Subject: Air-driven slide for our pick-and-place stations

Hello,

We run our own assembly lines, and we build and repair the pick-and-place stations on them ourselves. We need a pneumatic slide module that carries a gripper out over a nest and back, 300 a year. Our fitters must be able to change whatever wears with hand tools, while the slide stays bolted to its bed.

The stroke is 200 mm, the payload 9 kg and the mean speed 0.5 m/s. We need a working push of 434 N at 6 bar. A station makes ten double strokes a minute, 16 hours a day, 250 days a year. Some slides stand upright. At full reach the tool face must be at least 180 mm ahead of every fixed part of the slide, and it may sag no more than 0.5 mm under the payload. We must be able to move each end position inward by 20 mm, and the load must not hammer when it arrives.

Our beds are flat and run on beneath the moving parts. They take M6 screws on a grid of 25 mm along the travel and 50 mm across, with 9 mm centring sleeves. Our tools have M6 threads on a 50 mm square and use the same sleeves. The module may be 620 mm long, stand 125 mm off the bed and measure 80 mm across it, without our air fittings. It may weigh 8.5 kg.

We supply filtered air at up to 8 bar through G1/8 fittings. Each end position must be reported to a 24 V PNP input through a three-pin M8 plug. The halls are dry, at 10 to 40 °C, with some dust.

We aim to pay about €950 for each module. Please tell us what you propose.

Regards,
Station engineering

---

**What the stroke asks for**

Positions are given as (distance from the bed, distance above the plane of the shafts), in mm. That plane stands square to the bed; above and below mean its two sides.

- Push: at 6 bar and 90% efficiency, a 32 mm bore gives 0.9 × 804 mm² × 0.6 MPa = 434 N. A 25 mm bore gives 265 N, so the bore is 32 mm.
- Worst arrival: upright, moving down at 8 bar. Slide and payload weigh 3.5 + 9 = 12.5 kg, and I assume they arrive at 1.4 times the mean speed, 0.7 m/s. That is 3.1 J of motion. Thrust (643 N) and weight (123 N) add 8.4 J over 11 mm of braking, 11.5 J in all.
- Distance: 2.4 million double strokes a year × 0.4 m = 960 km. The guides need greasing in place.

**Reaching over the nest**

| Choice | Option | Result |
|---|---|---|
| Layout | Carriage on a fixed rail | The rail must reach out under the tool, where nothing fixed may stand. Rejected |
| | Shafts with a front plate only | 40 mm shorter, but the outer stop must go inside the cylinder, out of a fitter's reach. Rejected |
| | Through shafts with a plate at each end | Both stops are outside. Chosen, 550 mm long |
| Shafts | 16 mm | 0.69 mm of sag. Rejected |
| | 20 mm | 0.28 mm of sag. Chosen |
| Barrel | Bored in the body | Long bore to finish; wear scraps the body. Rejected |
| | Separate drawn tube | Bought with a finished bore and replaceable. Chosen |
| Braking | Rubber, 2 mm of travel | (3.1 + 1.5) J / 2 mm = 2300 N mean, with rebound. Rejected |
| | Hydraulic dampers, 11 mm used | 1.5 × 11.5 J / 11 mm = 1570 N peak. Chosen |

The sag is that of a beam on bushings 242 mm apart, with 88 N acting 253 mm beyond the front one: 88 × 253² × 495 / (3 × 210,000 × 15,708) = 0.28 mm. The slide's own weight brings it to about 0.3 mm.

**Three bores in a narrow body**

The shafts lie at 17 and 83 mm from the bed. Compact ball bushings, 20 x 28 x 30, leave 3 mm of wall to the bed face. A 32 mm bushing would leave 1 mm there and 0.5 mm beside the cylinder's pilot seat.

The cylinder lies midway, 10 mm below the shafts' plane. That drop leaves 2.5 mm between pilot and bushing seats behind their chamfers; with all three axes in one plane it would be 1 mm. The body is 62 mm high. A rib encloses the far shaft, whose bushing seat reaches past the body's 90 mm face.

The plates start 3 mm off the bed plane, so they run clear of the bed.

**A barrel that can be replaced**

The tube is 32 x 34 mm. At 8 bar its hoop stress is 0.8 × 16 / 1 = 13 MPa. It rests on the caps' spigots with 0.2 mm of end play and 0.5 mm of space round it, so the body neither seals nor guides the piston. O-rings on the spigots close it.

At 0.5 m/s and 8 bar the cylinder takes 804 mm² × 500 mm/s × 9 = 217 normal litres a minute, through 4 mm drillings. Each cap has a G1/8 port above and below; one is plugged. In the front cap the drilling meets the rod, so a ring-shaped gallery leads the air round it.

**Three parallel rods that must not bind**

Two shafts and a piston rod cannot be made perfectly parallel. The rod therefore runs in its own bush and floats in the front plate, 0.3 mm sideways and 0.1 mm endways. A washer pushes on the plate's web and a flanged sleeve pulls on it. Each bears on 104 mm², which is 6 MPa at full thrust.

Each shaft end sits 5 mm deep in a plate and is held by an M10 screw. At 40 N m the preload is 40 / (0.2 × 0.010) = 20 kN. The thread starts 10 mm down the shaft; with the 4 mm web this gives the screw 14 mm to stretch, so settling costs less preload.

**Stopping 12.5 kg, and adjusting where**

Each cap carries a damper and a hollow stop screw, both M12 x 1, on the side away from the bed. Coves in the body admit a 14 mm ring spanner. The damper is rated at 22 J over 12 mm, so the 11 mm used take 20 J and the worst stroke asks 57%. The stop screw then fixes the position, and the switch inside it senses the steel pad that strikes it.

The piston's rubber bumpers stay 1 mm clear of the caps at both ends of the set stroke.

**Pieces and how they are made**

Only the body section justifies a die: 300 × 0.272 m = 82 m a year. It brings the three long voids with it. The price aim also favours tube and shafting bought with finished surfaces.

| Piece | Material | Process and what it asks |
|---|---|---|
| Body | aluminium 6063-T6 | Extruded, sawn, bored, anodised; constant section |
| Caps, plates | aluminium 6061-T6 | Milled from flat bar, anodised; the two of each kind share most features |
| Cylinder tube | stainless steel 304 | Sawn from drawn tube, ends faced and tapered |
| Guide shafts | hardened shaft steel | Sawn, ends tapped in the soft core |
| Piston rod | steel C45 | Turned, ground, hard chromed |
| Piston | aluminium 6061-T6 | Turned; grooves and bore in one chucking |
| Rod coupling | alloy steel 42CrMo4 | Turned; sleeve length and shoulder in one chucking |
| Stop screws | case-hardening steel 16MnCr5 | Turned, nose hardened and ground |
| Strike pads | stainless steel 420 | Turned, hardened, ground |

Bushings, seals, wipers, dampers, switches, nipples and screws are bought. The module carries no hoses or cables; air ends at the ports and signals at the switches' M8 plugs.

**Assembly and repair on the bed**

1. Press bushings, dowels and grease nipples into the body.
2. Put the tube on the rear cap, feed it in and screw the cap down.
3. Build the piston on its rod and slide it in from the front.
4. Fit the front cap, then the shafts, then both plates.
5. Tighten the rod coupling last, holding the rod by its flats.
6. Set stops, dampers and switches; plug the lower ports, test for leaks and fit dust caps above.

For new piston and rod seals the fitter removes the tool, rod coupling, front plate and front cap. Piston and tube then come out forwards while the body stays bolted down. The rear cap's O-ring also needs the rear plate and rear cap off. Dampers and switches unscrew without opening the cylinder. A nipple behind each bushing takes 1 g of grease every 500 km, about twice a year.

**Check against the request**

| Target | Verdict |
|---|---|
| 200 mm stroke | Met: 520 mm between the plates − 158 − 160 to the stops − 2 for the pads = 200 mm |
| 9 kg, sag up to 0.5 mm | On a level bed 0.3 mm from bending with the payload's centre at the tool face, 0.4 mm with it 50 mm ahead. On a vertical bed the shaft nearer the tool takes 88 × 44.5 / 66 = 59 N and sags 0.4 and 0.5 mm. Bushing play comes on top, so the second case is likely to miss: for such a bed the tool holes must move toward midway between the shafts |
| 434 N at 6 bar | 434 N at an assumed 90% efficiency, without margin; friction to be tested, and above 482 − 434 = 48 N the bore must grow |
| 0.5 m/s | To be tested with your restrictors |
| Tool 180 mm ahead | Met: 205 mm ahead of the damper rod's tip, 185 mm with the retracted end position moved inward by 20 mm |
| Ends adjustable by 20 mm | Met: 29 mm at the rear (64 − 7 − 6 − 18 − 4), 31 mm in front |
| No hammering | 57% of the damper's energy per stroke; its heating at 11.5 J × 600 = 6.9 kJ an hour to be tested |
| 620 x 125 x 80 mm | Met: 550 x 110 x 69.5 mm |
| 8.5 kg | Estimated at 7 kg, 7.4 kg by adding up the pieces; to be weighed. A steel body would add 5 kg |
| Bed and tool patterns, flat bed | Met: M6 threads at 25 x 50 mm for screws through the bed, 6.6 mm holes on a 50 mm square for the tool, all with 9 mm sleeve recesses; plates clear the bed by 3 mm |
| Some slides upright | Missed: the slide sinks when the air is dumped |
| G1/8 air up to 8 bar, M8 plugs, 24 V PNP | Met: G1/8 ports, 13 MPa in a tube that yields at about 200 MPa; three-pin PNP switches sense at 0.5 mm of their 1.5 mm range |
| Dry hall, 10 to 40 °C, dust | Wipers on both shafts and the rod; to be tested |
| Duty and greasing | Greasing in place met; wear life to be tested |
| Repair on the bed | Met for seals, tube, dampers and switches; to be tested for the ball bushings, which are pressed in and need an internal puller |
| 300 a year, €950 | Processes suit the volume. Price not costed, to be worked out from suppliers' quotes before release; extrusion, drawn tube and ready-ground shafting serve it |

Still open:

- The dampers sit 52 and 60 mm from the rod's axis so that they can be reached. At the farther one the peak puts 1570 N × 60 mm = 94 N m on a plate. Whether the screws' 20 kN keeps the shaft joints closed under it must be worked out before release, then tested.
- The plates close to 5 and 7 mm from the caps with full thrust and can crush a hand, so the module must run behind a guard. Please confirm that every station has one; until then I release none.

One thing I don't accept:

- There is no brake, so an upright slide sinks to its stop when the air is dumped, onto any hand that is clearing the nest. I release no slide for upright use until it has a clamp that holds slide and payload without air. I would put it on one shaft behind the rear cap, closed by springs and opened by air. It must hold the weight of 123 N, and 123 + 643 = 766 N if air at 8 bar stays in the cylinder. The limits leave it 620 − 550 = 70 mm of length and 8.5 − 7.4 = 1.1 kg, longer shafts included. Still to be worked out are the make of clamp, how the rear stop and damper reach past it, and its air line from your valve. The model below still lacks this clamp.

design.py (build123d, millimetres) builds the pieces and their assembly, and ends with product, the parts list, where each made piece names the folder of its shop programs.

FILE: design.py
"""Pneumatic slide module, 32 mm bore and 200 mm stroke, on two through shafts.

Body, caps and plates have x along the travel, y = 0 in the mounting face and z = 0 in the plane of the shafts.
Round pieces are built about z.
"""
import math

from build123d import *


# Axis
BORE, STROKE = 32, 200
EXTENDED = 43  # how far the slide stands out
CENTRE_Y, SHAFT_PITCH, ROD_DROP = 50, 66, 10
SHAFTS = [(CENTRE_Y + side * SHAFT_PITCH / 2, 0) for side in (-1, 1)]
ROD = (CENTRE_Y, -ROD_DROP)
FRONT, REAR = 1, -1
ENDS = (FRONT, REAR)
STOP_PROUD = {FRONT: 4, REAR: 6}  # how far each stop screw is set out of its cap

# Edges and holes
EDGE, BREAK = 0.5, 0.3
SEAL_LEAD, SHAFT_LEAD, LEAD_ANGLE = 1.5, 1, 20  # lead-ins for the seals and the wipers
LEAD_SLOPE = math.tan(math.radians(LEAD_ANGLE))
DRILL_POINT, REAMER_ROOM = 140, 1
M5, M6, M8, M10, M8_FINE, M12_FINE = (5, 0.8), (6, 1), (8, 1.25), (10, 1.5), (8, 1), (12, 1)  # diameter, pitch
G18 = (9.728, 0.907)  # G1/8 to ISO 228
CLEAR_M6, CLEAR_M10, HEAD_ROOM_M6, HEAD_ROOM_M10 = 6.6, 10.5, 11, 17
SLEEVE_D, SLEEVE_DEPTH = 9, 2  # H7 recess for a 9 mm centring sleeve
MOUNT_TAPPED, MOUNT_DRILLED = 12, 15

# Body
BODY_L, BODY_W, BODY_H = 272, 90, 62
RIB_R, RIB_BLEND = 19, 3  # rib round the far shaft
COVE_R = 11.5  # room for a 14 mm ring spanner on the lock nuts
GRID_PITCH, GRID_COUNT, GRID_ROWS = 25, 10, 50
GRID = [((k - (GRID_COUNT - 1) / 2) * GRID_PITCH, side * GRID_ROWS / 2) for side in (-1, 1) for k in range(GRID_COUNT)]
PASSAGE_D = 25
BUSHING_D, BUSHING_L, BUSHING_SEAT_D = 28, 30, 27.99  # a KH2030 ball bushing takes a K7 seat in light metal
TUBE_ROOM_D, PILOT_SEAT_D, PILOT_SEAT_DEPTH = 35, 36, 3.5  # void round the cylinder tube, and the H8 seat for each cap's pilot
GREASE_X, NIPPLE_D, NIPPLE_L, NIPPLE_ROOM_D, NIPPLE_SUNK = 101, 6, 5.5, 9, 2  # a nipple underneath, behind each bushing
GREASE_POINTS = [(way * GREASE_X, y) for way in ENDS for y, _ in SHAFTS]
NIPPLE_REAMED, GREASE_D = 8, 3
CAP_SCREWS = [(y, z) for y in (12, 80) for z in (-22, 22)]
CAP_SCREW_L, CAP_SCREW_SUNK, CAP_TAPPED, CAP_DRILLED = 25, 6.5, 15.5, 18
DOWEL, DOWEL_D, DOWEL_L, DOWEL_PROUD = (57, 18), 4, 12, 4
DOWEL_TIGHT, DOWEL_FREE, DOWEL_ROOM = 3.98, 4.03, 1.5  # reamed sizes in body and cap

# Caps
CAP_T, CAP_W = 18, 110
PILOT_D, PILOT_L = 35.96, 3  # f7 in the body
SPIGOT_D, SPIGOT_L = 31.93, 12  # e8 in the cylinder tube
RING_GROOVE_D, RING_GROOVE_W, RING_GROOVE_AT = 28.8, 2.7, 6.5  # for an O-ring 28 x 2
SHAFT_CLEAR, WIPER_D, WIPER_T = 21, 28, 4
PORT_Y = 46
PORT_DEPTHS, AIR_D = [(9.5, 11), (7.5, 9)], 4  # tapped and drilled, on top and underneath
AIR, AIR_DEPTH = (PORT_Y, 0), 20.5  # drilling through the spigot
CAP_HOLE_PITCH, CAP_HOLE_SHIFT = 40, -3
CAP_HOLES_Y = [PORT_Y + side * CAP_HOLE_PITCH / 2 for side in (-1, 1)]
UPPER, LOWER = FITTINGS = [(100, side * 23) for side in (1, -1)]
ROD_CLEAR, ROD_BUSH_D, ROD_BUSH_L = 13, 14, 15
GALLERY_D, GALLERY_W, GALLERY_SUNK = 18, 4.5, 9  # leads the air round the rod
GLAND_ROOM_D, GLAND_SUNK = 20, 3  # sets the rod seal back from the rod's spanner flats
GLAND_D, GLAND_W, GLAND_LIP_D, GLAND_LIP_T = 17, 3.5, 14, 1.5  # groove of the rod seal

# Cylinder tube
TUBE_D, TUBE_PLAY = 34, 0.2  # drawn cylinder tube, sold with its bore finished to H9 and Ra 0.4; end play between the caps

# Plates
PLATE_T, PLATE_W, PLATE_H, PLATE_SETBACK = 15, 105, 65, 3
TOOL_Y, TOOL_SUNK = 38.5, 4
TOOL_HOLES = [(TOOL_Y + a * GRID_ROWS / 2, b * GRID_ROWS / 2) for a in (-1, 1) for b in (-1, 1)]
PLATE_HOLES_Y = [21, 71, 83.5]
SEAT_D, SEAT_DEPTH, SHAFT_SCREW_SUNK = 20.01, 5, 6  # H7 seats for the shafts
COUPLING_HOLE_D = 9
COUPLING_ROOM_D, COUPLING_SUNK = 16, 8
PAD_D, PAD_PROUD, PAD_EDGE = 11, 1, 0.2  # the flat covers the whole nose of the stop screw
PAD_SUNK, PAD_PRESS, KNOCK_OUT_D = 6, 0.03, 4

# Shafts, rod and coupling
SHAFT_D = 20  # h6 shafting, sold induction hardened to 60-64 HRC and ground
ROD_D = 11.95  # 12 f7 once it is chromed
SHAFT_SCREW_L, SHAFT_TAPPED, SHAFT_DRILLED = 30, 29, 33
SHAFT_FREED = 10  # the thread starts this deep, so that the screw has length to stretch and keeps its preload
ROD_SCREW_L, ROD_TAPPED, ROD_DRILLED = 20, 13, 16
ROD_END_D, ROD_FLATS, ROD_FLATS_L = 11.2, 10, 6  # the spanner flats lie on a turned-down end that passes inside the seal's lips
NECK_D, NECK_L, RELIEF_D, RELIEF_W, STUD_L = 7.97, 22, 6.2, 3, 39  # the rod's piston end
NECK_LEAD = 1
COUPLING_D, COUPLING_BORE, FLANGE_D, FLANGE_T, END_FLOAT = 8.4, 5.3, 15, 2.5, 0.1
THRUST_D, THRUST_T = 15, 2  # washer to DIN 7349

# Piston
PISTON_D, PISTON_L, PISTON_BORE = 31.5, 42, 8
CUP_GROOVE_D, CUP_GROOVE_W, CUP_GROOVE_AT, CUP_W = 24, 6, 6, 5.5
GUIDE_GROOVE_D, GUIDE_GROOVE_W = 29, 8.2
NUT_ROOM_D, NUT_ROOM_DEPTH, WASHER_T = 20, 16, 1.6
BUMPER_D, BUMPER_BORE, BUMPER_T, BUMPER_SUNK = 28, 21, 4, 2
UNDERCUT_D, UNDERCUT_W = 29.2, 1.1  # catches the bumper's bead
NECK_RING_D, NECK_RING_DEPTH, NECK_RING_LEAD = 10.4, 2, 0.4  # open recess for an O-ring 8 x 1.5, which a washer covers

# End-position fittings and port plugs
STOP_L = 64
NOSE_D, NOSE_L, NOSE_EDGE = 10.7, 3, 0.1  # the hardened nose has no thread
STOP_BORE, STOP_TAPPED, STOP_FLATS, STOP_FLATS_L, THREAD_CHAMFER = 8.2, 14, 10, 7, 0.7
SWITCH_L, SWITCH_PLUG_L = 77, 9
SWITCH_SETBACK = 0.5
DAMPER_L, DAMPER_ROD_D, DAMPER_ROD_OUT, KNOB_D, KNOB_L = 71, 3.2, 17, 9, 10
KNOB_GROOVE_D, KNOB_GROOVE_W, KNOB_GROOVE_AT = 8, 1, 6
DAMPER_STROKE, DAMPER_RESERVE, DAMPER_ROD_IN = 12, 1, 12
LOCK_NUT_AF, LOCK_NUT_T = 14, 4
COVER_D, COVER_T, PLUG_AF, PLUG_H, SEALING_WASHER_T = 15, 1.5, 13, 4.5, 1.5
COVER_STEM, PLUG_STUD = 6, 7

# Places along the travel
MID_Z = PLUG_H + SEALING_WASHER_T + BODY_H / 2
BODY_END = BODY_L / 2
CAP_END = BODY_END + CAP_T
STOP_X = {way: CAP_END + STOP_PROUD[way] for way in ENDS}
DAMPER_X = {way: STOP_X[way] + DAMPER_STROKE - DAMPER_RESERVE - DAMPER_ROD_OUT for way in ENDS}
PLATE_X = {FRONT: STOP_X[FRONT] + PAD_PROUD + EXTENDED, REAR: -STOP_X[REAR] - PAD_PROUD - STROKE + EXTENDED}
SPAN = PLATE_X[FRONT] - PLATE_X[REAR]
PAD_T = PAD_SUNK + PAD_PROUD
SHAFT_L = SPAN + 2 * SEAT_DEPTH
PISTON_X = EXTENDED - (STROKE + PISTON_L) / 2
HUB_X = PISTON_X + PISTON_L - BUMPER_SUNK
SHOULDER_X = HUB_X + WASHER_T
ROD_L = PLATE_X[FRONT] - SHOULDER_X
COUPLING_L = PLATE_T - THRUST_T - COUPLING_SUNK + END_FLOAT
TUBE_L = BODY_L - 2 * PILOT_L - TUBE_PLAY
GLAND_X = CAP_T - GLAND_SUNK - GLAND_LIP_T - GLAND_W
AIR_X = CAP_T - GALLERY_SUNK - GALLERY_W / 2
STOP_AT = {FRONT: UPPER, REAR: LOWER}
DAMPER_AT = {FRONT: LOWER, REAR: UPPER}


def half_section(steps):
    """The section to revolve about z, through (diameter, z) corners."""
    with BuildSketch(Plane.XZ) as section:
        with BuildLine():
            Polyline([(d / 2, z) for d, z in steps], close=True)
        make_face()
    return section.sketch


def tap_drill(thread):
    return round(thread[0] - thread[1], 1)


def point_length(d):
    return d / 2 / math.tan(math.radians(DRILL_POINT / 2))


def mouth(d, lead=BREAK, depth=0):
    """The chamfered start of a hole, as (diameter, depth) steps."""
    return [(d + 2 * lead, depth), (d, depth + lead)]


def way_out(d, depth, lead=BREAK):
    """The chamfered end of a through hole."""
    return [(d, depth - lead), (d + 2 * lead, depth)]


def drilled(d, depth):
    """The end of a blind hole, with the drill's point."""
    return [(d, depth), (0, depth + point_length(d))]


def reamer_drill(d):
    return round(d - 0.2, 1)


def reamed(d, depth):
    """A blind reamed hole and the drill's hole below it."""
    return [(d, depth), (reamer_drill(d), depth), *drilled(reamer_drill(d), depth + REAMER_ROOM)]


def tapped(thread, length, depth):
    """A blind thread and the tap drill's hole below it."""
    return [(thread[0], length), (tap_drill(thread), length), *drilled(tap_drill(thread), depth)]


def holes(places, steps):
    """Cuts a stepped hole, given as (diameter, depth) corners, below each place."""
    corners = [(0, steps[0][1]), *steps] + ([(0, steps[-1][1])] if steps[-1][0] else [])
    with BuildPart(mode=Mode.PRIVATE) as hole:
        revolve(half_section([(d, -depth) for d, depth in corners]), Axis.Z)
    with Locations(*places):
        add(hole.part, mode=Mode.SUBTRACT)


def on_end(x, way, points):
    """Places (y, z) on a face that looks along the travel."""
    return [Location((x, y, z), (0, 90 * way, 0)) for y, z in points]


def on_edges(height, points):
    """Places (x, y) on the top face, and the same ones underneath."""
    return [Location((x, y, side * height / 2), (90 - 90 * side, 0, 0)) for side in (1, -1) for x, y in points]


SLEEVE_RECESS = [*mouth(SLEEVE_D), (SLEEVE_D, SLEEVE_DEPTH)]
MOUNT_HOLE = [*SLEEVE_RECESS, (M6[0], SLEEVE_DEPTH), *tapped(M6, MOUNT_TAPPED, MOUNT_DRILLED)]


def body_outline():
    """The body's section in (y, z), without its bores."""
    with BuildSketch() as outline:
        Rectangle(BODY_W, BODY_H, align=(Align.MIN, Align.CENTER))
        fillet(outline.vertices().group_by(Axis.X)[-1], EDGE)
        with Locations(SHAFTS[1]):
            Circle(RIB_R)
        with Locations(*FITTINGS):
            Circle(COVE_R, mode=Mode.SUBTRACT)
        rims = [v for v in outline.vertices() if math.isclose(math.dist((v.X, abs(v.Y)), UPPER), COVE_R)]
        fillet([v for v in rims if v.X > BODY_W + 1], RIB_BLEND)
        fillet([v for v in outline.vertices() if math.isclose(v.X, BODY_W) and abs(v.Y) < BODY_H / 2 - 2 * EDGE], EDGE)
    return outline.sketch


def make_body():
    with BuildPart() as body:
        extrude(Plane.YZ * body_outline(), amount=BODY_END, both=True)
        chamfer(body.faces().sort_by(Axis.Y)[0].edges(), BREAK)
        with Locations(*on_end(BODY_END, FRONT, [ROD])):
            Hole(TUBE_ROOM_D / 2)
        with Locations(*on_end(BODY_END, FRONT, SHAFTS)):
            Hole(PASSAGE_D / 2)
        for way in ENDS:
            x = way * BODY_END
            holes(on_end(x, way, [ROD]), [*mouth(PILOT_SEAT_D), (PILOT_SEAT_D, PILOT_SEAT_DEPTH)])
            holes(on_end(x, way, SHAFTS), [*mouth(BUSHING_SEAT_D, EDGE), (BUSHING_SEAT_D, BUSHING_L)])
            holes(on_end(x, way, CAP_SCREWS), [*mouth(M6[0]), *tapped(M6, CAP_TAPPED, CAP_DRILLED)])
            holes(on_end(x, way, [DOWEL]), [*mouth(DOWEL_TIGHT), *reamed(DOWEL_TIGHT, DOWEL_L - DOWEL_PROUD)])
        holes([Location((x, 0, z), (90, 0, 0)) for x, z in GRID], MOUNT_HOLE)
        nipples = [Location((x, y, -BODY_H / 2), (180, 0, 0)) for x, y in GREASE_POINTS]
        holes(nipples, [*mouth(NIPPLE_ROOM_D), (NIPPLE_ROOM_D, NIPPLE_SUNK), *mouth(NIPPLE_D, BREAK, NIPPLE_SUNK), *reamed(NIPPLE_D, NIPPLE_REAMED)])
        holes(nipples, [(GREASE_D, 0), (GREASE_D, BODY_H / 2)])
    return body.part


def cap_blank(way):
    """What both caps share. x = 0 lies on the body, and the cap stands out toward way."""
    outside = way * CAP_T
    with BuildPart() as cap:
        with BuildSketch(Plane.YZ) as outline:
            Rectangle(CAP_W, BODY_H, align=(Align.MIN, Align.CENTER))
            chamfer(outline.vertices(), EDGE)
        extrude(amount=outside)
        chamfer(cap.faces().filter_by(Axis.X).edges(), BREAK)
        with BuildPart(mode=Mode.PRIVATE) as spigot:
            groove_end = RING_GROOVE_AT + RING_GROOVE_W
            revolve(half_section([(0, 0), (PILOT_D, 0), (PILOT_D, PILOT_L - BREAK), (PILOT_D - 2 * BREAK, PILOT_L), (SPIGOT_D, PILOT_L),
                                  (SPIGOT_D, RING_GROOVE_AT), (RING_GROOVE_D, RING_GROOVE_AT), (RING_GROOVE_D, groove_end),
                                  (SPIGOT_D, groove_end), (SPIGOT_D, SPIGOT_L - EDGE), (SPIGOT_D - 2 * EDGE, SPIGOT_L), (0, SPIGOT_L)]), Axis.Z)
        with Locations(*on_end(0, -way, [ROD])):
            add(spigot.part)
        holes(on_end(outside, way, SHAFTS), [*mouth(WIPER_D, EDGE), (WIPER_D, WIPER_T), (SHAFT_CLEAR, WIPER_T), *way_out(SHAFT_CLEAR, CAP_T)])
        holes(on_end(outside, way, CAP_SCREWS), [*mouth(HEAD_ROOM_M6), (HEAD_ROOM_M6, CAP_SCREW_SUNK), (CLEAR_M6, CAP_SCREW_SUNK), *way_out(CLEAR_M6, CAP_T)])
        holes(on_end(outside, way, FITTINGS), [*mouth(M12_FINE[0]), *way_out(M12_FINE[0], CAP_T)])
        holes(on_end(0, -way, [DOWEL]), [*mouth(DOWEL_FREE), *reamed(DOWEL_FREE, DOWEL_PROUD + DOWEL_ROOM)])
        holes(on_edges(BODY_H, [(outside / 2 + CAP_HOLE_SHIFT, y) for y in CAP_HOLES_Y]), MOUNT_HOLE)
        # One drilling joins the two G1/8 ports, and a second leads from it into the cylinder
        for port, (length, depth) in zip(on_edges(BODY_H, [(outside / 2, PORT_Y)]), PORT_DEPTHS):
            holes([port], [*mouth(G18[0]), (G18[0], length), (tap_drill(G18), length), (tap_drill(G18), depth)])
        with Locations((way * AIR_X, PORT_Y, 0)):
            Hole(AIR_D / 2)
        holes(on_end(-way * SPIGOT_L, -way, [AIR]), [*mouth(AIR_D), *drilled(AIR_D, AIR_DEPTH)])
    return cap.part


def make_rear_cap():
    return cap_blank(REAR)


def make_front_cap():
    gland, gland_end = GLAND_SUNK + GLAND_LIP_T, CAP_T - GLAND_X
    with BuildPart() as cap:
        add(cap_blank(FRONT))
        holes(on_end(CAP_T, FRONT, [ROD]), [*mouth(GLAND_ROOM_D), (GLAND_ROOM_D, GLAND_SUNK), *mouth(GLAND_LIP_D, BREAK, GLAND_SUNK), (GLAND_LIP_D, gland),
                                           (GLAND_D, gland), (GLAND_D, gland_end), (ROD_CLEAR, gland_end), (ROD_CLEAR, CAP_T)])
        holes(on_end(CAP_T, FRONT, [ROD]), [(GALLERY_D, GALLERY_SUNK), (GALLERY_D, GALLERY_SUNK + GALLERY_W)])
        holes(on_end(-SPIGOT_L, REAR, [ROD]), [*mouth(ROD_BUSH_D), (ROD_BUSH_D, ROD_BUSH_L)])
    return cap.part


def end_plate(way):
    """What both plates share. x = 0 is the face toward the body."""
    outside = way * PLATE_T
    with BuildPart() as plate:
        with BuildSketch(Plane.YZ) as outline:
            with Locations((PLATE_SETBACK, 0)):
                Rectangle(PLATE_W, PLATE_H, align=(Align.MIN, Align.CENTER))
            chamfer(outline.vertices(), EDGE)
        extrude(amount=outside)
        chamfer(plate.faces().filter_by(Axis.X).edges(), EDGE)
        holes(on_end(0, -way, SHAFTS), [*mouth(SEAT_D), (SEAT_D, SEAT_DEPTH)])
        holes(on_end(outside, way, SHAFTS), [*mouth(HEAD_ROOM_M10), (HEAD_ROOM_M10, SHAFT_SCREW_SUNK), *mouth(CLEAR_M10, BREAK, SHAFT_SCREW_SUNK), (CLEAR_M10, PLATE_T)])
        holes(on_end(outside, way, [ROD]), [*mouth(COUPLING_ROOM_D), (COUPLING_ROOM_D, COUPLING_SUNK), *mouth(COUPLING_HOLE_D, BREAK, COUPLING_SUNK), (COUPLING_HOLE_D, PLATE_T)])
        holes(on_end(0, -way, TOOL_HOLES), [*mouth(HEAD_ROOM_M6), (HEAD_ROOM_M6, TOOL_SUNK), (CLEAR_M6, TOOL_SUNK), (CLEAR_M6, PLATE_T)])  # for DIN 7984 M6
        holes(on_end(outside, way, TOOL_HOLES), SLEEVE_RECESS)  # centring sleeves locate the tool
        holes(on_end(0, -way, FITTINGS), [*mouth(PAD_D), (PAD_D, PAD_SUNK), (KNOCK_OUT_D, PAD_SUNK), *way_out(KNOCK_OUT_D, PLATE_T)])
        holes(on_edges(PLATE_H, [(outside / 2, y) for y in PLATE_HOLES_Y]), MOUNT_HOLE)
    return plate.part


def make_front_plate():
    with BuildPart() as plate:
        add(end_plate(FRONT))
        holes(on_end(0, REAR, [ROD]), [*mouth(COUPLING_ROOM_D), (COUPLING_ROOM_D, THRUST_T), *mouth(COUPLING_HOLE_D, BREAK, THRUST_T)])  # for the thrust washer
    return plate.part


def make_rear_plate():
    return end_plate(REAR)


def make_cylinder_tube():
    """The caps' spigots carry it, clear of the body"""
    lead_d = BORE + 2 * SEAL_LEAD * LEAD_SLOPE
    with BuildPart() as tube:
        revolve(half_section([(lead_d, 0), (TUBE_D, 0), (TUBE_D, TUBE_L), (lead_d, TUBE_L), (BORE, TUBE_L - SEAL_LEAD), (BORE, SEAL_LEAD)]), Axis.Z)
    return tube.part


def make_guide_shaft():
    with BuildPart() as shaft:
        tip = SHAFT_D - 2 * SHAFT_LEAD * LEAD_SLOPE
        revolve(half_section([(0, 0), (tip, 0), (SHAFT_D, SHAFT_LEAD), (SHAFT_D, SHAFT_L - SHAFT_LEAD), (tip, SHAFT_L), (0, SHAFT_L)]), Axis.Z)
        holes([Pos(0, 0, SHAFT_L), Rot(180, 0, 0)], [*mouth(CLEAR_M10), (CLEAR_M10, SHAFT_FREED), (M10[0], SHAFT_FREED + point_length(CLEAR_M10 - M10[0])),
                                                     *tapped(M10, SHAFT_TAPPED, SHAFT_DRILLED)])
    return shaft.part


def make_piston_rod():
    """z = 0 is the shoulder for the piston."""
    thread_from, flats_from = -NECK_L - RELIEF_W, ROD_L - ROD_FLATS_L
    with BuildPart() as rod:
        revolve(half_section([(0, -STUD_L), (M8[0] - 2 * NECK_LEAD, -STUD_L), (M8[0], NECK_LEAD - STUD_L), (M8[0], thread_from), (RELIEF_D, thread_from), (RELIEF_D, -NECK_L),
                              (NECK_D - 2 * BREAK, -NECK_L), (NECK_D, NECK_LEAD - NECK_L), (NECK_D, 0), (ROD_D, 0),
                              (ROD_D, flats_from - SEAL_LEAD), (ROD_END_D, flats_from), (ROD_END_D, ROD_L - BREAK), (ROD_END_D - 2 * BREAK, ROD_L), (0, ROD_L)]), Axis.Z)
        holes([Pos(0, 0, ROD_L)], [*mouth(M5[0]), *tapped(M5, ROD_TAPPED, ROD_DRILLED)])
        with BuildSketch(Plane.XY.offset(ROD_L)):
            with GridLocations(ROD_FLATS + ROD_D, 0, 2, 1):
                Rectangle(ROD_D, ROD_D)
        extrude(amount=-ROD_FLATS_L, mode=Mode.SUBTRACT)
    return rod.part


PISTON_GROOVES = [(CUP_GROOVE_D, CUP_GROOVE_AT, CUP_GROOVE_W),
                  (GUIDE_GROOVE_D, (PISTON_L - GUIDE_GROOVE_W) / 2, GUIDE_GROOVE_W),
                  (CUP_GROOVE_D, PISTON_L - CUP_GROOVE_AT - CUP_GROOVE_W, CUP_GROOVE_W)]


def make_piston():
    """z = 0 is the rear face."""
    with BuildPart() as piston:
        Cylinder(PISTON_D / 2, PISTON_L, align=(Align.CENTER, Align.CENTER, Align.MIN))
        chamfer(piston.edges().filter_by(GeomType.CIRCLE), EDGE)
        for d, start, width in PISTON_GROOVES:
            revolve(half_section([(d, start), (BORE, start), (BORE, start + width), (d, start + width)]), Axis.Z, mode=Mode.SUBTRACT)
        lip = BUMPER_SUNK - UNDERCUT_W
        recess = [*mouth(BUMPER_D), (BUMPER_D, lip), (UNDERCUT_D, lip), (UNDERCUT_D, BUMPER_SUNK)]
        ring_floor = BUMPER_SUNK + NECK_RING_DEPTH
        holes([Pos(0, 0, PISTON_L)], [*recess, *mouth(NECK_RING_D, NECK_RING_LEAD, BUMPER_SUNK), (NECK_RING_D, ring_floor), (PISTON_BORE, ring_floor), (PISTON_BORE, PISTON_L)])
        holes([Rot(180, 0, 0)], [*recess, *mouth(NUT_ROOM_D, BREAK, BUMPER_SUNK), (NUT_ROOM_D, NUT_ROOM_DEPTH)])
    return piston.part


def make_rod_coupling():
    """A flanged sleeve that clamps the thrust washer to the rod.

    It is a little longer than the plate's web and thinner than its hole, so that the rod finds its own line.
    """
    top = COUPLING_L + FLANGE_T
    with BuildPart() as coupling:
        revolve(half_section([(COUPLING_BORE, 0), (COUPLING_D - 2 * BREAK, 0), (COUPLING_D, BREAK), (COUPLING_D, COUPLING_L), (FLANGE_D, COUPLING_L),
                              (FLANGE_D, top - BREAK), (FLANGE_D - 2 * BREAK, top), (COUPLING_BORE + 2 * BREAK, top), (COUPLING_BORE, top - BREAK)]), Axis.Z)
    return coupling.part


def make_stop_screw():
    """z = 0 is the nose. The proximity switch is screwed in from behind."""
    d = M12_FINE[0]
    with BuildPart() as screw:
        revolve(half_section([(0, 0), (NOSE_D - 2 * NOSE_EDGE, 0), (NOSE_D, -NOSE_EDGE), (NOSE_D, -NOSE_L), (d, -NOSE_L - THREAD_CHAMFER),
                              (d, THREAD_CHAMFER - STOP_L), (d - 2 * THREAD_CHAMFER, -STOP_L), (0, -STOP_L)]), Axis.Z)
        holes([Pos(0, 0, 0)], [*mouth(STOP_BORE, NOSE_EDGE), *drilled(STOP_BORE, STOP_L - STOP_TAPPED)])
        holes([Location((0, 0, -STOP_L), (180, 0, 0))], [*mouth(M8_FINE[0]), (M8_FINE[0], STOP_L)])
        with BuildSketch(Plane.XY.offset(-STOP_L)):
            with GridLocations(STOP_FLATS + d, 0, 2, 1):
                Rectangle(d, d)
        extrude(amount=STOP_FLATS_L, mode=Mode.SUBTRACT)
    return screw.part


def make_strike_pad():
    """z = 0 is the face that is struck."""
    with BuildPart() as pad:
        Cylinder((PAD_D + PAD_PRESS) / 2, PAD_T, align=(Align.CENTER, Align.CENTER, Align.MIN))
        chamfer(pad.edges().sort_by(Axis.Z)[0], PAD_EDGE)
        chamfer(pad.edges().sort_by(Axis.Z)[-1], BREAK)
    return pad.part


# Bought parts. Sealing lips are drawn free, so they stand into what they press on.

def ring(steps):
    with BuildPart() as part:
        revolve(half_section(steps), Axis.Z)
    return part.part


def sleeve(bore, d, length, lead):
    return ring([(bore, 0), (d - 2 * lead, 0), (d, lead), (d, length - lead), (d - 2 * lead, length), (bore, length)])


def make_ball_bushing():
    return sleeve(SHAFT_D + 0.03, BUSHING_D + 0.03, BUSHING_L, 0.8)


def make_rod_bush():
    return sleeve(12.03, ROD_BUSH_D + 0.04, ROD_BUSH_L, BREAK)


def make_bumper():
    bead = UNDERCUT_D - 0.1
    return ring([(BUMPER_BORE, 0), (BUMPER_D, 0), (bead, 0.7), (bead, UNDERCUT_W), (BUMPER_D, UNDERCUT_W), (BUMPER_D, BUMPER_T - EDGE),
                 (BUMPER_D - 2 * EDGE, BUMPER_T), (BUMPER_BORE, BUMPER_T)])


def make_shaft_wiper():
    d = WIPER_D + 0.25
    return ring([(21, 0), (d - 0.8, 0), (d, 0.4), (d, WIPER_T), (25, WIPER_T), (24, 1.8), (22.6, 1.8), (20.8, WIPER_T), (19.6, WIPER_T), (19.6, 3.5), (21, 1.2)])


def make_piston_seal():
    """A U-ring that opens toward +z"""
    return ring([(24, 0), (31.4, 0), (31.4, 2), (32.7, 4.8), (32.7, CUP_W), (30.4, CUP_W), (28.6, 2.5), (27.2, 2.5), (25.8, CUP_W), (23.6, CUP_W), (23.6, 4.8), (24, 2)])


def make_rod_seal():
    """A U-ring that opens toward -z, with a wiper lip toward +z"""
    return ring([(11.5, 0.3), (13, 0.3), (14, 1.8), (15, 1.8), (16, 0.3), (17.4, 0.3), (17.4, 0.9), (GLAND_D, 2.2), (GLAND_D, GLAND_W), (13.7, GLAND_W),
                 (12.8, 4.9), (11.7, 4.9), (12.3, 3.2), (12.3, 2.2), (11.5, 0.9)])


def make_guide_ring():
    with BuildPart() as band:  # a split band
        with BuildSketch():
            Circle((BORE - 0.06) / 2)
            Circle(GUIDE_GROOVE_D / 2, mode=Mode.SUBTRACT)
            Rectangle(BORE, 1.5, align=(Align.MAX, Align.CENTER), mode=Mode.SUBTRACT)
        extrude(amount=4, both=True)
    return band.part


def make_o_ring(bore, cord):
    with BuildPart() as o_ring:
        Torus((bore + cord) / 2, cord / 2)
    return o_ring.part


def hexagon(across, z):
    with BuildSketch(Plane.XY.offset(z)) as sketch:
        RegularPolygon(across / 2, 6, major_radius=False)
    return sketch.sketch


def make_cap_screw(d, length):
    head, high, key = {5: (8.5, 5, 4), 6: (10, 6, 5), 10: (16, 6, 7)}[d]  # ISO 4762; the M10 has the low head of DIN 7984
    with BuildPart() as screw:
        revolve(half_section([(0, -length), (d - 1.2, -length), (d, 0.6 - length), (d, 0), (head, 0), (head, 0.9 * high), (head - 0.2 * high, high), (0, high)]), Axis.Z)
        extrude(hexagon(key, high), amount=-0.55 * high, mode=Mode.SUBTRACT)
    return screw.part


def make_nut(d, across, height):
    lead = 0.06 * across
    with BuildPart() as nut:
        extrude(hexagon(across, 0), amount=height)
        revolve(half_section([(d, 0), (across - 0.2, 0), (1.17 * across, lead), (1.17 * across, height - lead), (across - 0.2, height), (d, height)]),
                Axis.Z, mode=Mode.INTERSECT)
    return nut.part


def make_piston_nut():
    with BuildPart() as nut:
        add(make_nut(M8[0], 13, 6.8))
        revolve(half_section([(M8[0], 6.8), (12.2, 6.8), (10.4, 9.2), (M8[0], 9.2)]), Axis.Z)
    return nut.part


def make_piston_washer():
    return ring([(8.4, 0), (16, 0), (16, WASHER_T), (8.4, WASHER_T)])


def make_thrust_washer():
    return ring([(COUPLING_BORE, 0), (THRUST_D, 0), (THRUST_D, THRUST_T), (COUPLING_BORE, THRUST_T)])


def make_grease_nipple():
    """z = 0 is under the head; the ball shuts the bottom of the funnel"""
    d = NIPPLE_D + 0.06
    return ring([(0, -1), (3, -1), (3, -NIPPLE_L), (d - 1, -NIPPLE_L), (d, 1 - NIPPLE_L), (d, 0), (8, 0), (8, 1.5), (6.5, 1.5), (2, 0), (0, 0.4)])


def make_dowel():
    return sleeve(0, DOWEL_D, DOWEL_L, 0.4)


def make_damper_body():
    """z = 0 is the face that the rod leaves."""
    with BuildPart() as case:
        Cylinder(M12_FINE[0] / 2, DAMPER_L, align=(Align.CENTER, Align.CENTER, Align.MAX))
        chamfer(case.edges().filter_by(GeomType.CIRCLE), THREAD_CHAMFER)
        Hole((DAMPER_ROD_D + 0.06) / 2, DAMPER_ROD_IN + DAMPER_STROKE)
    return case.part


def make_damper_rod():
    return sleeve(0, DAMPER_ROD_D, DAMPER_ROD_IN + DAMPER_ROD_OUT, BREAK)


def make_damper_adjuster():
    with BuildPart() as adjuster:
        Cylinder(KNOB_D / 2, KNOB_L, align=(Align.CENTER, Align.CENTER, Align.MIN))
        chamfer(adjuster.edges().sort_by(Axis.Z)[-1], EDGE)
        groove_end = KNOB_GROOVE_AT + KNOB_GROOVE_W
        revolve(half_section([(KNOB_GROOVE_D, KNOB_GROOVE_AT), (KNOB_D, KNOB_GROOVE_AT), (KNOB_D, groove_end), (KNOB_GROOVE_D, groove_end)]), Axis.Z, mode=Mode.SUBTRACT)
        with Locations((0, 0, KNOB_L)):
            Box(KNOB_D, 1.2, 3, mode=Mode.SUBTRACT)  # screwdriver slot
    return adjuster.part


def make_proximity_switch():
    """z = 0 is the sensing face; the far end is a three-pin M8 plug to IEC 61076-2-104."""
    d, end = M8_FINE[0], -SWITCH_L
    with BuildPart() as switch:
        revolve(half_section([(0, 0), (d - 1, 0), (d, -0.5), (d, end + SWITCH_PLUG_L), (6.8, end + SWITCH_PLUG_L), (6.8, end + 7), (d, end + 7), (d, end + 0.5), (d - 1, end),
                              (5.6, end), (5.6, end + 6), (0, end + 6)]), Axis.Z)
        with BuildSketch(Plane.XY.offset(end + 6)):
            with Locations((0, 1.7), (0, -1.7), (1.7, 0)):
                Circle(0.5)
        extrude(amount=-5)
    return switch.part


def make_port_plug():
    """Shuts the port that isn't used; z = 0 bears on the sealing washer."""
    with BuildPart() as plug:
        revolve(half_section([(0, -PLUG_STUD), (G18[0] - 1.2, -PLUG_STUD), (G18[0], 0.6 - PLUG_STUD), (G18[0], 0), (0, 0)]), Axis.Z)
        add(make_nut(0, PLUG_AF, PLUG_H))
    return plug.part


def make_port_cover():
    """A dust cap, pulled out of the supply port when the host's fitting goes in."""
    stem, fin = tap_drill(G18) - 0.4, G18[0] + 0.3  # three fins bend over in the thread
    with BuildPart() as cover:
        revolve(half_section([(0, 0), (stem - 2, 0), (stem - 2, -COVER_STEM), (stem - 1, -COVER_STEM), (stem, 1 - COVER_STEM), (stem, 0),
                              (COVER_D, 0), (COVER_D, COVER_T), (0, COVER_T)]), Axis.Z)
        fillet(cover.edges().filter_by(GeomType.CIRCLE).sort_by(Axis.Z)[-1], 0.8)
        with Locations(*[(0, 0, z) for z in (-1.5, -3, -4.5)]):
            add(ring([(stem, 0), (fin, 0), (fin, 0.5), (stem, 0.5)]))
    return cover.part


def make_sealing_washer():
    return ring([(10, 0), (14, 0), (14, SEALING_WASHER_T), (10, SEALING_WASHER_T)])


def spot(x, point):
    """Where a point (y, z) of the section lies in the product."""
    return [x, point[0], MID_Z + point[1]]


def along(x, point, way=FRONT):
    """Places a round piece with its z along the travel."""
    return Location(tuple(spot(x, point)), (0, 90 * way, 0))


def at_port(way, side, proud=0):
    return Location((way * (BODY_END + CAP_T / 2), PORT_Y, MID_Z + side * (BODY_H / 2 + proud)), (90 - 90 * side, 0, 0))

if __name__ == "__main__":
    shaft, stop_screw, pad = make_guide_shaft(), make_stop_screw(), make_strike_pad()
    bushing, wiper, piston_seal, bumper = make_ball_bushing(), make_shaft_wiper(), make_piston_seal(), make_bumper()
    cap_ring, dowel, plug, cover, nipple = make_o_ring(28, 2), make_dowel(), make_port_plug(), make_port_cover(), make_grease_nipple()
    cap_screw, shaft_screw, piston_washer = make_cap_screw(6, CAP_SCREW_L), make_cap_screw(10, SHAFT_SCREW_L), make_piston_washer()
    damper, damper_rod, adjuster, switch = make_damper_body(), make_damper_rod(), make_damper_adjuster(), make_proximity_switch()
    lock_nut, switch_nut, sealing_washer = make_nut(M12_FINE[0], LOCK_NUT_AF, LOCK_NUT_T), make_nut(M8_FINE[0], 13, 4), make_sealing_washer()

    assembly = Compound(children=[
        Location((0, 0, MID_Z)) * make_body(),  # Body-1
        Location((BODY_END, 0, MID_Z)) * make_front_cap(),  # Front cap-1
        Location((-BODY_END, 0, MID_Z)) * make_rear_cap(),  # Rear cap-1
        along(PILOT_L - BODY_END, ROD) * make_cylinder_tube(),  # Cylinder tube-1
        *[Location((x, y, MID_Z - BODY_H / 2 + NIPPLE_SUNK), (180, 0, 0)) * nipple for x, y in GREASE_POINTS],  # Grease nipple
        *[along(way * BODY_END, at, -way) * bushing for way in ENDS for at in SHAFTS],  # Ball bushing
        *[along(way * (CAP_END - WIPER_T), at, way) * wiper for way in ENDS for at in SHAFTS],  # Shaft wiper
        *[along(way * (BODY_END + DOWEL_PROUD), DOWEL, -way) * dowel for way in ENDS],  # Dowel
        *[along(way * (BODY_END - RING_GROOVE_AT - RING_GROOVE_W / 2), ROD) * cap_ring for way in ENDS],  # Cap O-ring
        *[along(way * (CAP_END - CAP_SCREW_SUNK), at, way) * cap_screw for way in ENDS for at in CAP_SCREWS],  # Cap screw
        along(BODY_END - SPIGOT_L, ROD) * make_rod_bush(),  # Rod bush-1
        along(BODY_END + GLAND_X, ROD) * make_rod_seal(),  # Rod seal-1
        *[at_port(way, 1) * cover for way in ENDS],  # Port cover
        *[at_port(way, -1) * sealing_washer for way in ENDS],  # Sealing washer
        *[at_port(way, -1, SEALING_WASHER_T) * plug for way in ENDS],  # Port plug
        *[along(way * STOP_X[way], STOP_AT[way], way) * stop_screw for way in ENDS],  # Stop screw
        *[along(way * (STOP_X[way] - SWITCH_SETBACK), STOP_AT[way], way) * switch for way in ENDS],  # Proximity switch
        *[along(way * (STOP_X[way] - STOP_L), STOP_AT[way], -way) * switch_nut for way in ENDS],  # Switch nut
        *[along(way * DAMPER_X[way], DAMPER_AT[way], way) * damper for way in ENDS],  # Damper body
        *[along(way * (DAMPER_X[way] - DAMPER_ROD_IN), DAMPER_AT[way], way) * damper_rod for way in ENDS],  # Damper rod
        *[along(way * (DAMPER_X[way] - DAMPER_L), DAMPER_AT[way], -way) * adjuster for way in ENDS],  # Damper adjuster
        *[along(way * BODY_END, at[way], -way) * lock_nut for at in (STOP_AT, DAMPER_AT) for way in ENDS],  # Lock nut
        Location((PLATE_X[FRONT], 0, MID_Z)) * make_front_plate(),  # Front plate-1
        Location((PLATE_X[REAR], 0, MID_Z)) * make_rear_plate(),  # Rear plate-1
        *[along(PLATE_X[way] - way * PAD_PROUD, at, way) * pad for way in ENDS for at in FITTINGS],  # Strike pad
        *[along(PLATE_X[REAR] - SEAT_DEPTH, at) * shaft for at in SHAFTS],  # Guide shaft
        *[along(PLATE_X[way] + way * (PLATE_T - SHAFT_SCREW_SUNK), at, way) * shaft_screw for way in ENDS for at in SHAFTS],  # Shaft screw
        along(SHOULDER_X, ROD) * make_piston_rod(),  # Piston rod-1
        along(PLATE_X[FRONT], ROD) * make_thrust_washer(),  # Thrust washer-1
        along(PLATE_X[FRONT] + THRUST_T, ROD) * make_rod_coupling(),  # Rod coupling-1
        along(PLATE_X[FRONT] + THRUST_T + COUPLING_L + FLANGE_T, ROD) * make_cap_screw(5, ROD_SCREW_L),  # Rod screw-1
        along(PISTON_X, ROD) * make_piston(),  # Piston-1
        *[along(PISTON_X + PISTON_L / 2 + way * (PISTON_L / 2 - CUP_GROOVE_AT - CUP_GROOVE_W), ROD, way) * piston_seal for way in ENDS],  # Piston seal
        *[along(PISTON_X + PISTON_L / 2 + way * (PISTON_L / 2 - BUMPER_SUNK), ROD, way) * bumper for way in ENDS],  # Bumper
        along(PISTON_X + PISTON_L / 2, ROD) * make_guide_ring(),  # Guide ring-1
        along(HUB_X - NECK_RING_DEPTH / 2, ROD) * make_o_ring(8, 1.5),  # Piston O-ring-1
        *[along(x, ROD, REAR) * piston_washer for x in (PISTON_X + NUT_ROOM_DEPTH, SHOULDER_X)],  # Piston washer
        along(PISTON_X + NUT_ROOM_DEPTH - WASHER_T, ROD, REAR) * make_piston_nut(),  # Piston nut-1
    ])

    def thread(size, male, start, end):
        return {"male": male, "d": size[0], "pitch": size[1], "from": start, "to": end}

    def z_thread(size, male, start, end):
        return thread(size, male, [0, 0, start], [0, 0, end])

    def copies(name, *numbers):
        return [f"{name}-{n}" for n in numbers]

    def put(names, way, travel):
        return {"put": names, "from": [way, 0, 0], "travel": travel}

    def cap_threads(way):
        return [thread(M12_FINE, False, [0, y, z], [way * CAP_T, y, z]) for y, z in FITTINGS]

    def air_way(way):
        return {"of": "air", "bar": MOST_BAR, "bore": 3.5,
                "in": spot(way * (BODY_END + CAP_T / 2), (PORT_Y, BODY_H / 2 - 3)), "out": spot(way * (BODY_END - SPIGOT_L + 1), AIR)}

    RATED_BAR, MOST_BAR, PAYLOAD_KG = 6, 8, 9
    PUSH_PER_BAR = math.pi / 4 * BORE ** 2 / 10
    EFFICIENCY = 0.9  # after seal friction
    # The dampers' worst stroke: upright, at 8 bar, arriving at 1.4 times the mean speed. It brings 11.5 J, and the 11 mm used take 20 J.
    MOVING_KG, SPEED, DAMPED = 3.5 + PAYLOAD_KG, 500, (DAMPER_STROKE - DAMPER_RESERVE) / 1000
    DAMPER_JOULES = MOVING_KG * (1.4 * SPEED / 1000) ** 2 / 2 + (PUSH_PER_BAR * MOST_BAR + 9.81 * MOVING_KG) * DAMPED
    DAMPER_NEWTONS = round(1.5 * DAMPER_JOULES / DAMPED, -1)
    IN, OUT = -EXTENDED, STROKE - EXTENDED
    ALUMINIUM = "aluminium 6061-T6"
    DAMPER = "adjustable hydraulic shock absorber M12x1, 12 mm stroke, 22 J, with return spring"

    product = {
        "name": "Pneumatic slide module 32/200",
        "yearly": 300,
        "pieces": {
            "Body": {"folder": "body", "material": "aluminium 6063-T6", "finish": "#1f4f94 anodised aluminium"},
            "Front cap": {"folder": "front_cap", "material": ALUMINIUM, "finish": "#202022 anodised aluminium", "threads": cap_threads(FRONT)},
            "Rear cap": {"folder": "rear_cap", "material": ALUMINIUM, "finish": "#202022 anodised aluminium", "threads": cap_threads(REAR)},
            "Cylinder tube": {"folder": "cylinder_tube", "material": "stainless steel 304", "finish": "stainless steel"},
            "Front plate": {"folder": "front_plate", "material": ALUMINIUM, "finish": "#2c2b33 anodised aluminium"},
            "Rear plate": {"folder": "rear_plate", "material": ALUMINIUM, "finish": "#2c2b33 anodised aluminium"},
            "Guide shaft": {"folder": "guide_shaft", "material": "hardened shaft steel", "finish": "polished steel"},
            "Piston rod": {"folder": "piston_rod", "material": "steel C45", "finish": "chrome"},
            "Piston": {"folder": "piston", "material": ALUMINIUM, "finish": "aluminium"},
            "Rod coupling": {"folder": "rod_coupling", "material": "alloy steel 42CrMo4", "finish": "blackened steel"},
            "Stop screw": {"folder": "stop_screw", "material": "case-hardening steel 16MnCr5", "finish": "nickel",
                           "threads": [z_thread(M12_FINE, True, 0, -STOP_L), z_thread(M8_FINE, False, -STOP_L, STOP_TAPPED - STOP_L)]},
            "Strike pad": {"folder": "strike_pad", "material": "stainless steel 420", "finish": "stainless steel"},
            "Ball bushing": {"bought": "linear ball bushing KH2030, 20 x 28 x 30", "material": "steel", "finish": "steel", "grams": 33},
            "Grease nipple": {"bought": "drive-in funnel grease nipple DIN 3405, 6 mm", "material": "steel", "finish": "zinc steel", "grams": 1.3},
            "Shaft wiper": {"bought": "shaft wiper ring G 20 x 28 x 4", "material": "rubber NBR", "finish": "black rubber", "grams": 2},
            "Rod bush": {"bought": "wrapped PTFE-lined bush 12 x 14 x 15", "material": "bronze", "finish": "bronze", "grams": 4},
            "Rod seal": {"bought": "pneumatic rod lip seal with wiper 12 x 17 x 3.5", "material": "rubber NBR", "finish": "black rubber", "grams": 0.5},
            "Piston seal": {"bought": "pneumatic piston lip seal 32 x 24 x 5.5", "material": "rubber NBR", "finish": "black rubber", "grams": 2},
            "Guide ring": {"bought": "split piston guide ring 32 x 29 x 8", "material": "PTFE", "finish": "brown plastic", "grams": 3, "flexible": True},
            "Bumper": {"bought": "snap-in buffer ring 28 x 21 x 4, 90 Shore A", "material": "rubber NBR", "finish": "black rubber", "grams": 1.4},
            "Cap O-ring": {"bought": "ORING 28x2", "material": "rubber NBR"},
            "Piston O-ring": {"bought": "ORING 8x1.5", "material": "rubber NBR"},
            "Dowel": {"bought": f"ISO2338 {DOWEL_D}x{DOWEL_L}"},
            "Cap screw": {"bought": f"ISO4762 M6x{CAP_SCREW_L}"},
            "Shaft screw": {"bought": f"low head socket cap screw DIN 7984 M10x{SHAFT_SCREW_L}, class 10.9", "material": "steel", "finish": "blackened steel", "grams": 24,
                            "threads": [z_thread(M10, True, 0, -SHAFT_SCREW_L)]},
            "Thrust washer": {"bought": "heavy washer DIN 7349, 5.3 x 15 x 2, 200 HV", "material": "steel", "finish": "blackened steel", "grams": 2.4},
            "Rod screw": {"bought": f"ISO4762 M5x{ROD_SCREW_L}"},
            "Piston washer": {"bought": "ISO7089 M8"},
            "Piston nut": {"bought": "ISO7040 M8"},
            "Switch nut": {"bought": "ISO4035 M8x1"},
            "Lock nut": {"bought": "shock absorber lock nut M12x1, 14 across flats", "material": "steel", "finish": "zinc steel", "grams": 2,
                         "threads": [z_thread(M12_FINE, False, 0, LOCK_NUT_T)]},
            "Damper body": {"bought": DAMPER, "material": "steel", "finish": "blackened steel", "grams": 45, "threads": [z_thread(M12_FINE, True, 0, -DAMPER_L)]},
            "Damper rod": {"bought": DAMPER, "material": "steel", "finish": "chrome", "grams": 2},
            "Damper adjuster": {"bought": DAMPER, "material": "steel", "finish": "stainless steel", "grams": 4},
            "Proximity switch": {"bought": "inductive proximity sensor M8x1, flush, 1.5 mm, PNP, 24 V 0.2 W, with M8 plug", "material": "brass", "finish": "nickel",
                                 "grams": 16, "threads": [z_thread(M8_FINE, True, 0, SWITCH_PLUG_L - SWITCH_L)]},
            "Port plug": {"bought": "hexagon head blanking plug G1/8", "material": "brass", "finish": "nickel", "grams": 9,
                          "threads": [z_thread(G18, True, 0, -PLUG_STUD)]},
            "Port cover": {"bought": "finned dust cap 15 mm for a G1/8 port", "material": "LDPE", "finish": "#dfe2e6 plastic", "grams": 0.4},
            "Sealing washer": {"bought": "sealing washer G1/8, 10 x 14 x 1.5", "material": "PA6", "finish": "white plastic", "grams": 0.1},
        },
        "bodies": {
            "housing": ["Body-1"],
            # Rod and piston float in the front plate, 0.3 mm sideways and 0.1 mm endways, but count as one body with it
            "slide": ["Front plate-1", "Rear plate-1", *copies("Guide shaft", 1, 2), *copies("Shaft screw", 1, 2, 3, 4), *copies("Strike pad", 1, 2, 3, 4),
                      "Piston rod-1", "Thrust washer-1", "Rod coupling-1", "Rod screw-1", "Piston-1", *copies("Piston seal", 1, 2), *copies("Bumper", 1, 2),
                      "Guide ring-1", "Piston O-ring-1", *copies("Piston washer", 1, 2), "Piston nut-1"],
            "front damper rod": ["Damper rod-1"],
            "rear damper rod": ["Damper rod-2"],
        },
        # Tightening, in N m: cap screws 7, shaft screws 40, rod screw 5, piston nut 10, lock nuts 8, switch nuts 2.
        # Cap, shaft and rod screws go in with medium thread locker, which isn't listed as a join
        # Bushings, tube, seals, rod and coupling are fitted with grade 2 lithium grease. Each nipple takes 1 g more every 500 km.
        "joins": [
            *[[name, "Body-1", "press"] for name in copies("Ball bushing", 1, 2, 3, 4) + copies("Dowel", 1, 2) + copies("Grease nipple", 1, 2, 3, 4)],
            *[[name, "Front cap-1", "press"] for name in copies("Shaft wiper", 1, 2) + ["Rod bush-1", "Port cover-1"]],
            *[[name, "Rear cap-1", "press"] for name in copies("Shaft wiper", 3, 4) + ["Port cover-2"]],
            *[[name, "Front plate-1", "press"] for name in copies("Strike pad", 1, 2)],
            *[[name, "Rear plate-1", "press"] for name in copies("Strike pad", 3, 4)],
            *[[name, "Piston-1", "snap"] for name in copies("Bumper", 1, 2)],
        ],
        "joints": [
            {"name": "stroke", "type": "slide", "on": "housing", "moves": "slide", "at": spot(0, ROD), "axis": [1, 0, 0], "range": [IN, OUT]},
            {"name": "front damper", "type": "slide", "on": "housing", "moves": "front damper rod", "at": spot(DAMPER_X[FRONT], DAMPER_AT[FRONT]),
             "axis": [FRONT, 0, 0], "range": [-DAMPER_STROKE, 0]},
            {"name": "rear damper", "type": "slide", "on": "housing", "moves": "rear damper rod", "at": spot(-DAMPER_X[REAR], DAMPER_AT[REAR]),
             "axis": [REAR, 0, 0], "range": [-DAMPER_STROKE, 0]},
        ],
        "stops": [{"joint": "stroke", "at": IN, "between": ["Strike pad-1", "Stop screw-1"]},
                  {"joint": "stroke", "at": OUT, "between": ["Strike pad-4", "Stop screw-2"]}],
        "followers": [{"joint": "front damper", "between": ["Damper rod-1", "Strike pad-2"], "toward": 1},
                      {"joint": "rear damper", "between": ["Damper rod-2", "Strike pad-3"], "toward": 1}],
        # Rated and peak are the push at 6 and 8 bar before seal friction; the pull is 415 and 553 N
        "drives": [{"joint": "stroke", "by": ["Cylinder tube-1", "Piston-1"], "rated": int(PUSH_PER_BAR * RATED_BAR), "peak": int(PUSH_PER_BAR * MOST_BAR),
                    "speed": SPEED, "brake": False}],
        "tools": [{"on": "Front plate-1", "at": spot(PLATE_X[FRONT] + PLATE_T, (TOOL_Y, 0)), "payload_kg": PAYLOAD_KG}],
        # Supplies come from the host machine and end at the module's own ports and plugs, so it carries no cables.
        #   Air, 3 to 8 bar, up to 220 Nl/min, from a 5/2 valve and two G1/8 restrictors, which take the place of the port covers:
        #   the rear cap's port extends, the front cap's retracts. To feed it from underneath, the port plugs are moved to the top.
        #   24 V, 20 mA, to each switch's M8 plug (1 plus, 3 minus, 4 signal): Proximity switch-1 reports "in", Proximity switch-2 "out".
        #   The host's stop button dumps the air. There is no brake, so an upright slide then sinks to its stop.
        #   The plates close on the caps with the full thrust: the module runs behind the host's guard.
        "order": [
            {"put": ["Body-1"]},
            put(copies("Ball bushing", 1, 2) + ["Dowel-1"], FRONT, 40),
            put(copies("Ball bushing", 3, 4) + ["Dowel-2"], REAR, 40),
            {"put": copies("Grease nipple", 1, 2, 3, 4), "from": [0, 0, -1], "travel": 15},
            {"group": "rear cap", "steps": [
                {"put": ["Rear cap-1"]},
                put(["Cap O-ring-2"], FRONT, 20),
                put(copies("Shaft wiper", 3, 4), REAR, 15),
                put(["Cylinder tube-1"], FRONT, 20)]},
            put(["@rear cap"], REAR, 285),
            put(copies("Cap screw", 5, 6, 7, 8), REAR, 40),
            # The O-ring slides onto the rod's neck in plain sight, over a fitting cone on the thread; the piston's recess then closes round it.
            {"group": "bare piston", "steps": [
                {"put": ["Piston-1"]},
                {"put": ["Guide ring-1"], "in_place": "opened"},
                put(["Piston seal-1", "Bumper-1"], FRONT, 20),
                put(["Piston seal-2", "Bumper-2"], REAR, 20)]},
            {"group": "piston", "steps": [
                {"put": ["Piston rod-1"]},
                put(["Piston washer-2"], REAR, 50),
                put(["Piston O-ring-1"], REAR, 50),
                put(["@bare piston"], REAR, 50),
                put(["Piston washer-1"], REAR, 25),
                put(["Piston nut-1"], REAR, 25)]},
            put(["@piston"], FRONT, 230),
            {"group": "front cap", "steps": [
                {"put": ["Front cap-1"]},
                put(["Rod bush-1", "Cap O-ring-1"], REAR, 20),
                put(["Rod seal-1", *copies("Shaft wiper", 1, 2)], FRONT, 15)]},
            put(["@front cap"], FRONT, 90),
            put(copies("Cap screw", 1, 2, 3, 4), FRONT, 40),
            put(copies("Guide shaft", 1, 2), REAR, 370),
            {"group": "front plate", "steps": [{"put": ["Front plate-1"]}, put(copies("Strike pad", 1, 2) + ["Thrust washer-1"], REAR, 15)]},
            put(["@front plate"], FRONT, 20),
            put(copies("Shaft screw", 1, 2), FRONT, 35),
            {"group": "rear plate", "steps": [{"put": ["Rear plate-1"]}, put(copies("Strike pad", 3, 4), FRONT, 15)]},
            put(["@rear plate"], REAR, 20),
            put(copies("Shaft screw", 3, 4), REAR, 35),
            put(["Rod coupling-1"], FRONT, 20),
            put(["Rod screw-1"], FRONT, 35),
            *[step for n, way in enumerate(ENDS, 1) for step in (
                put([f"Stop screw-{n}"], -way, 30),
                put([f"Lock nut-{n}"], -way, 50),
                put([f"Proximity switch-{n}"], -way, 70),
                put([f"Switch nut-{n}"], -way, 20))],
            *[step for n, way in enumerate(ENDS, 1) for step in (
                put([f"Damper body-{n}", f"Damper rod-{n}", f"Damper adjuster-{n}"], -way, 40),
                put([f"Lock nut-{n + 2}"], -way, 70))],
            {"put": copies("Sealing washer", 1, 2), "from": [0, 0, -1], "travel": 15},
            {"put": copies("Port plug", 1, 2), "from": [0, 0, -1], "travel": 15},
            {"put": copies("Port cover", 1, 2), "from": [0, 0, 1], "travel": 15},
        ],
        "show": [{"move": {"stroke": IN}, "seconds": 0.6}, {"move": {"stroke": OUT}, "seconds": 1.5}, {"move": {"stroke": IN}, "seconds": 1.5},
                 {"move": {"stroke": OUT}, "seconds": 1.2}, {"move": {"stroke": 0}, "seconds": 1.2}],
        "carries": [{"on": ["Front plate-1"], "newtons": 10 * PAYLOAD_KG}],
        "stands": False,
        "mounted": ["Body-1"],
        "part_of": "pick-and-place machine",
        "spec": {
            "size": [SPAN + 2 * PLATE_T, CAP_W, MID_Z + PLATE_H / 2],
            "grams": 7000,
            "mates": [["Front cap-1", "G1/8"], ["Rear cap-1", "G1/8"], ["Body-1", "M6"], ["Front plate-1", f"holes {GRID_ROWS}"]],
            "work": [{"drive": "stroke", "by": "fluid", "out": "stroke", "travel": STROKE,
                      "newtons": int(EFFICIENCY * PUSH_PER_BAR * RATED_BAR), "rated": int(PUSH_PER_BAR * RATED_BAR)}],
            "loads": [{"in": "Cylinder tube-1", "bar": MOST_BAR}, {"joint": "stroke", "newtons": int(PUSH_PER_BAR * MOST_BAR)},
                      *[{"on": f"Damper body-{n}", "newtons": DAMPER_NEWTONS, "way": [-way, 0, 0]} for n, way in enumerate(ENDS, 1)]],
            "flows": [air_way(REAR), air_way(FRONT)],
        },
    }
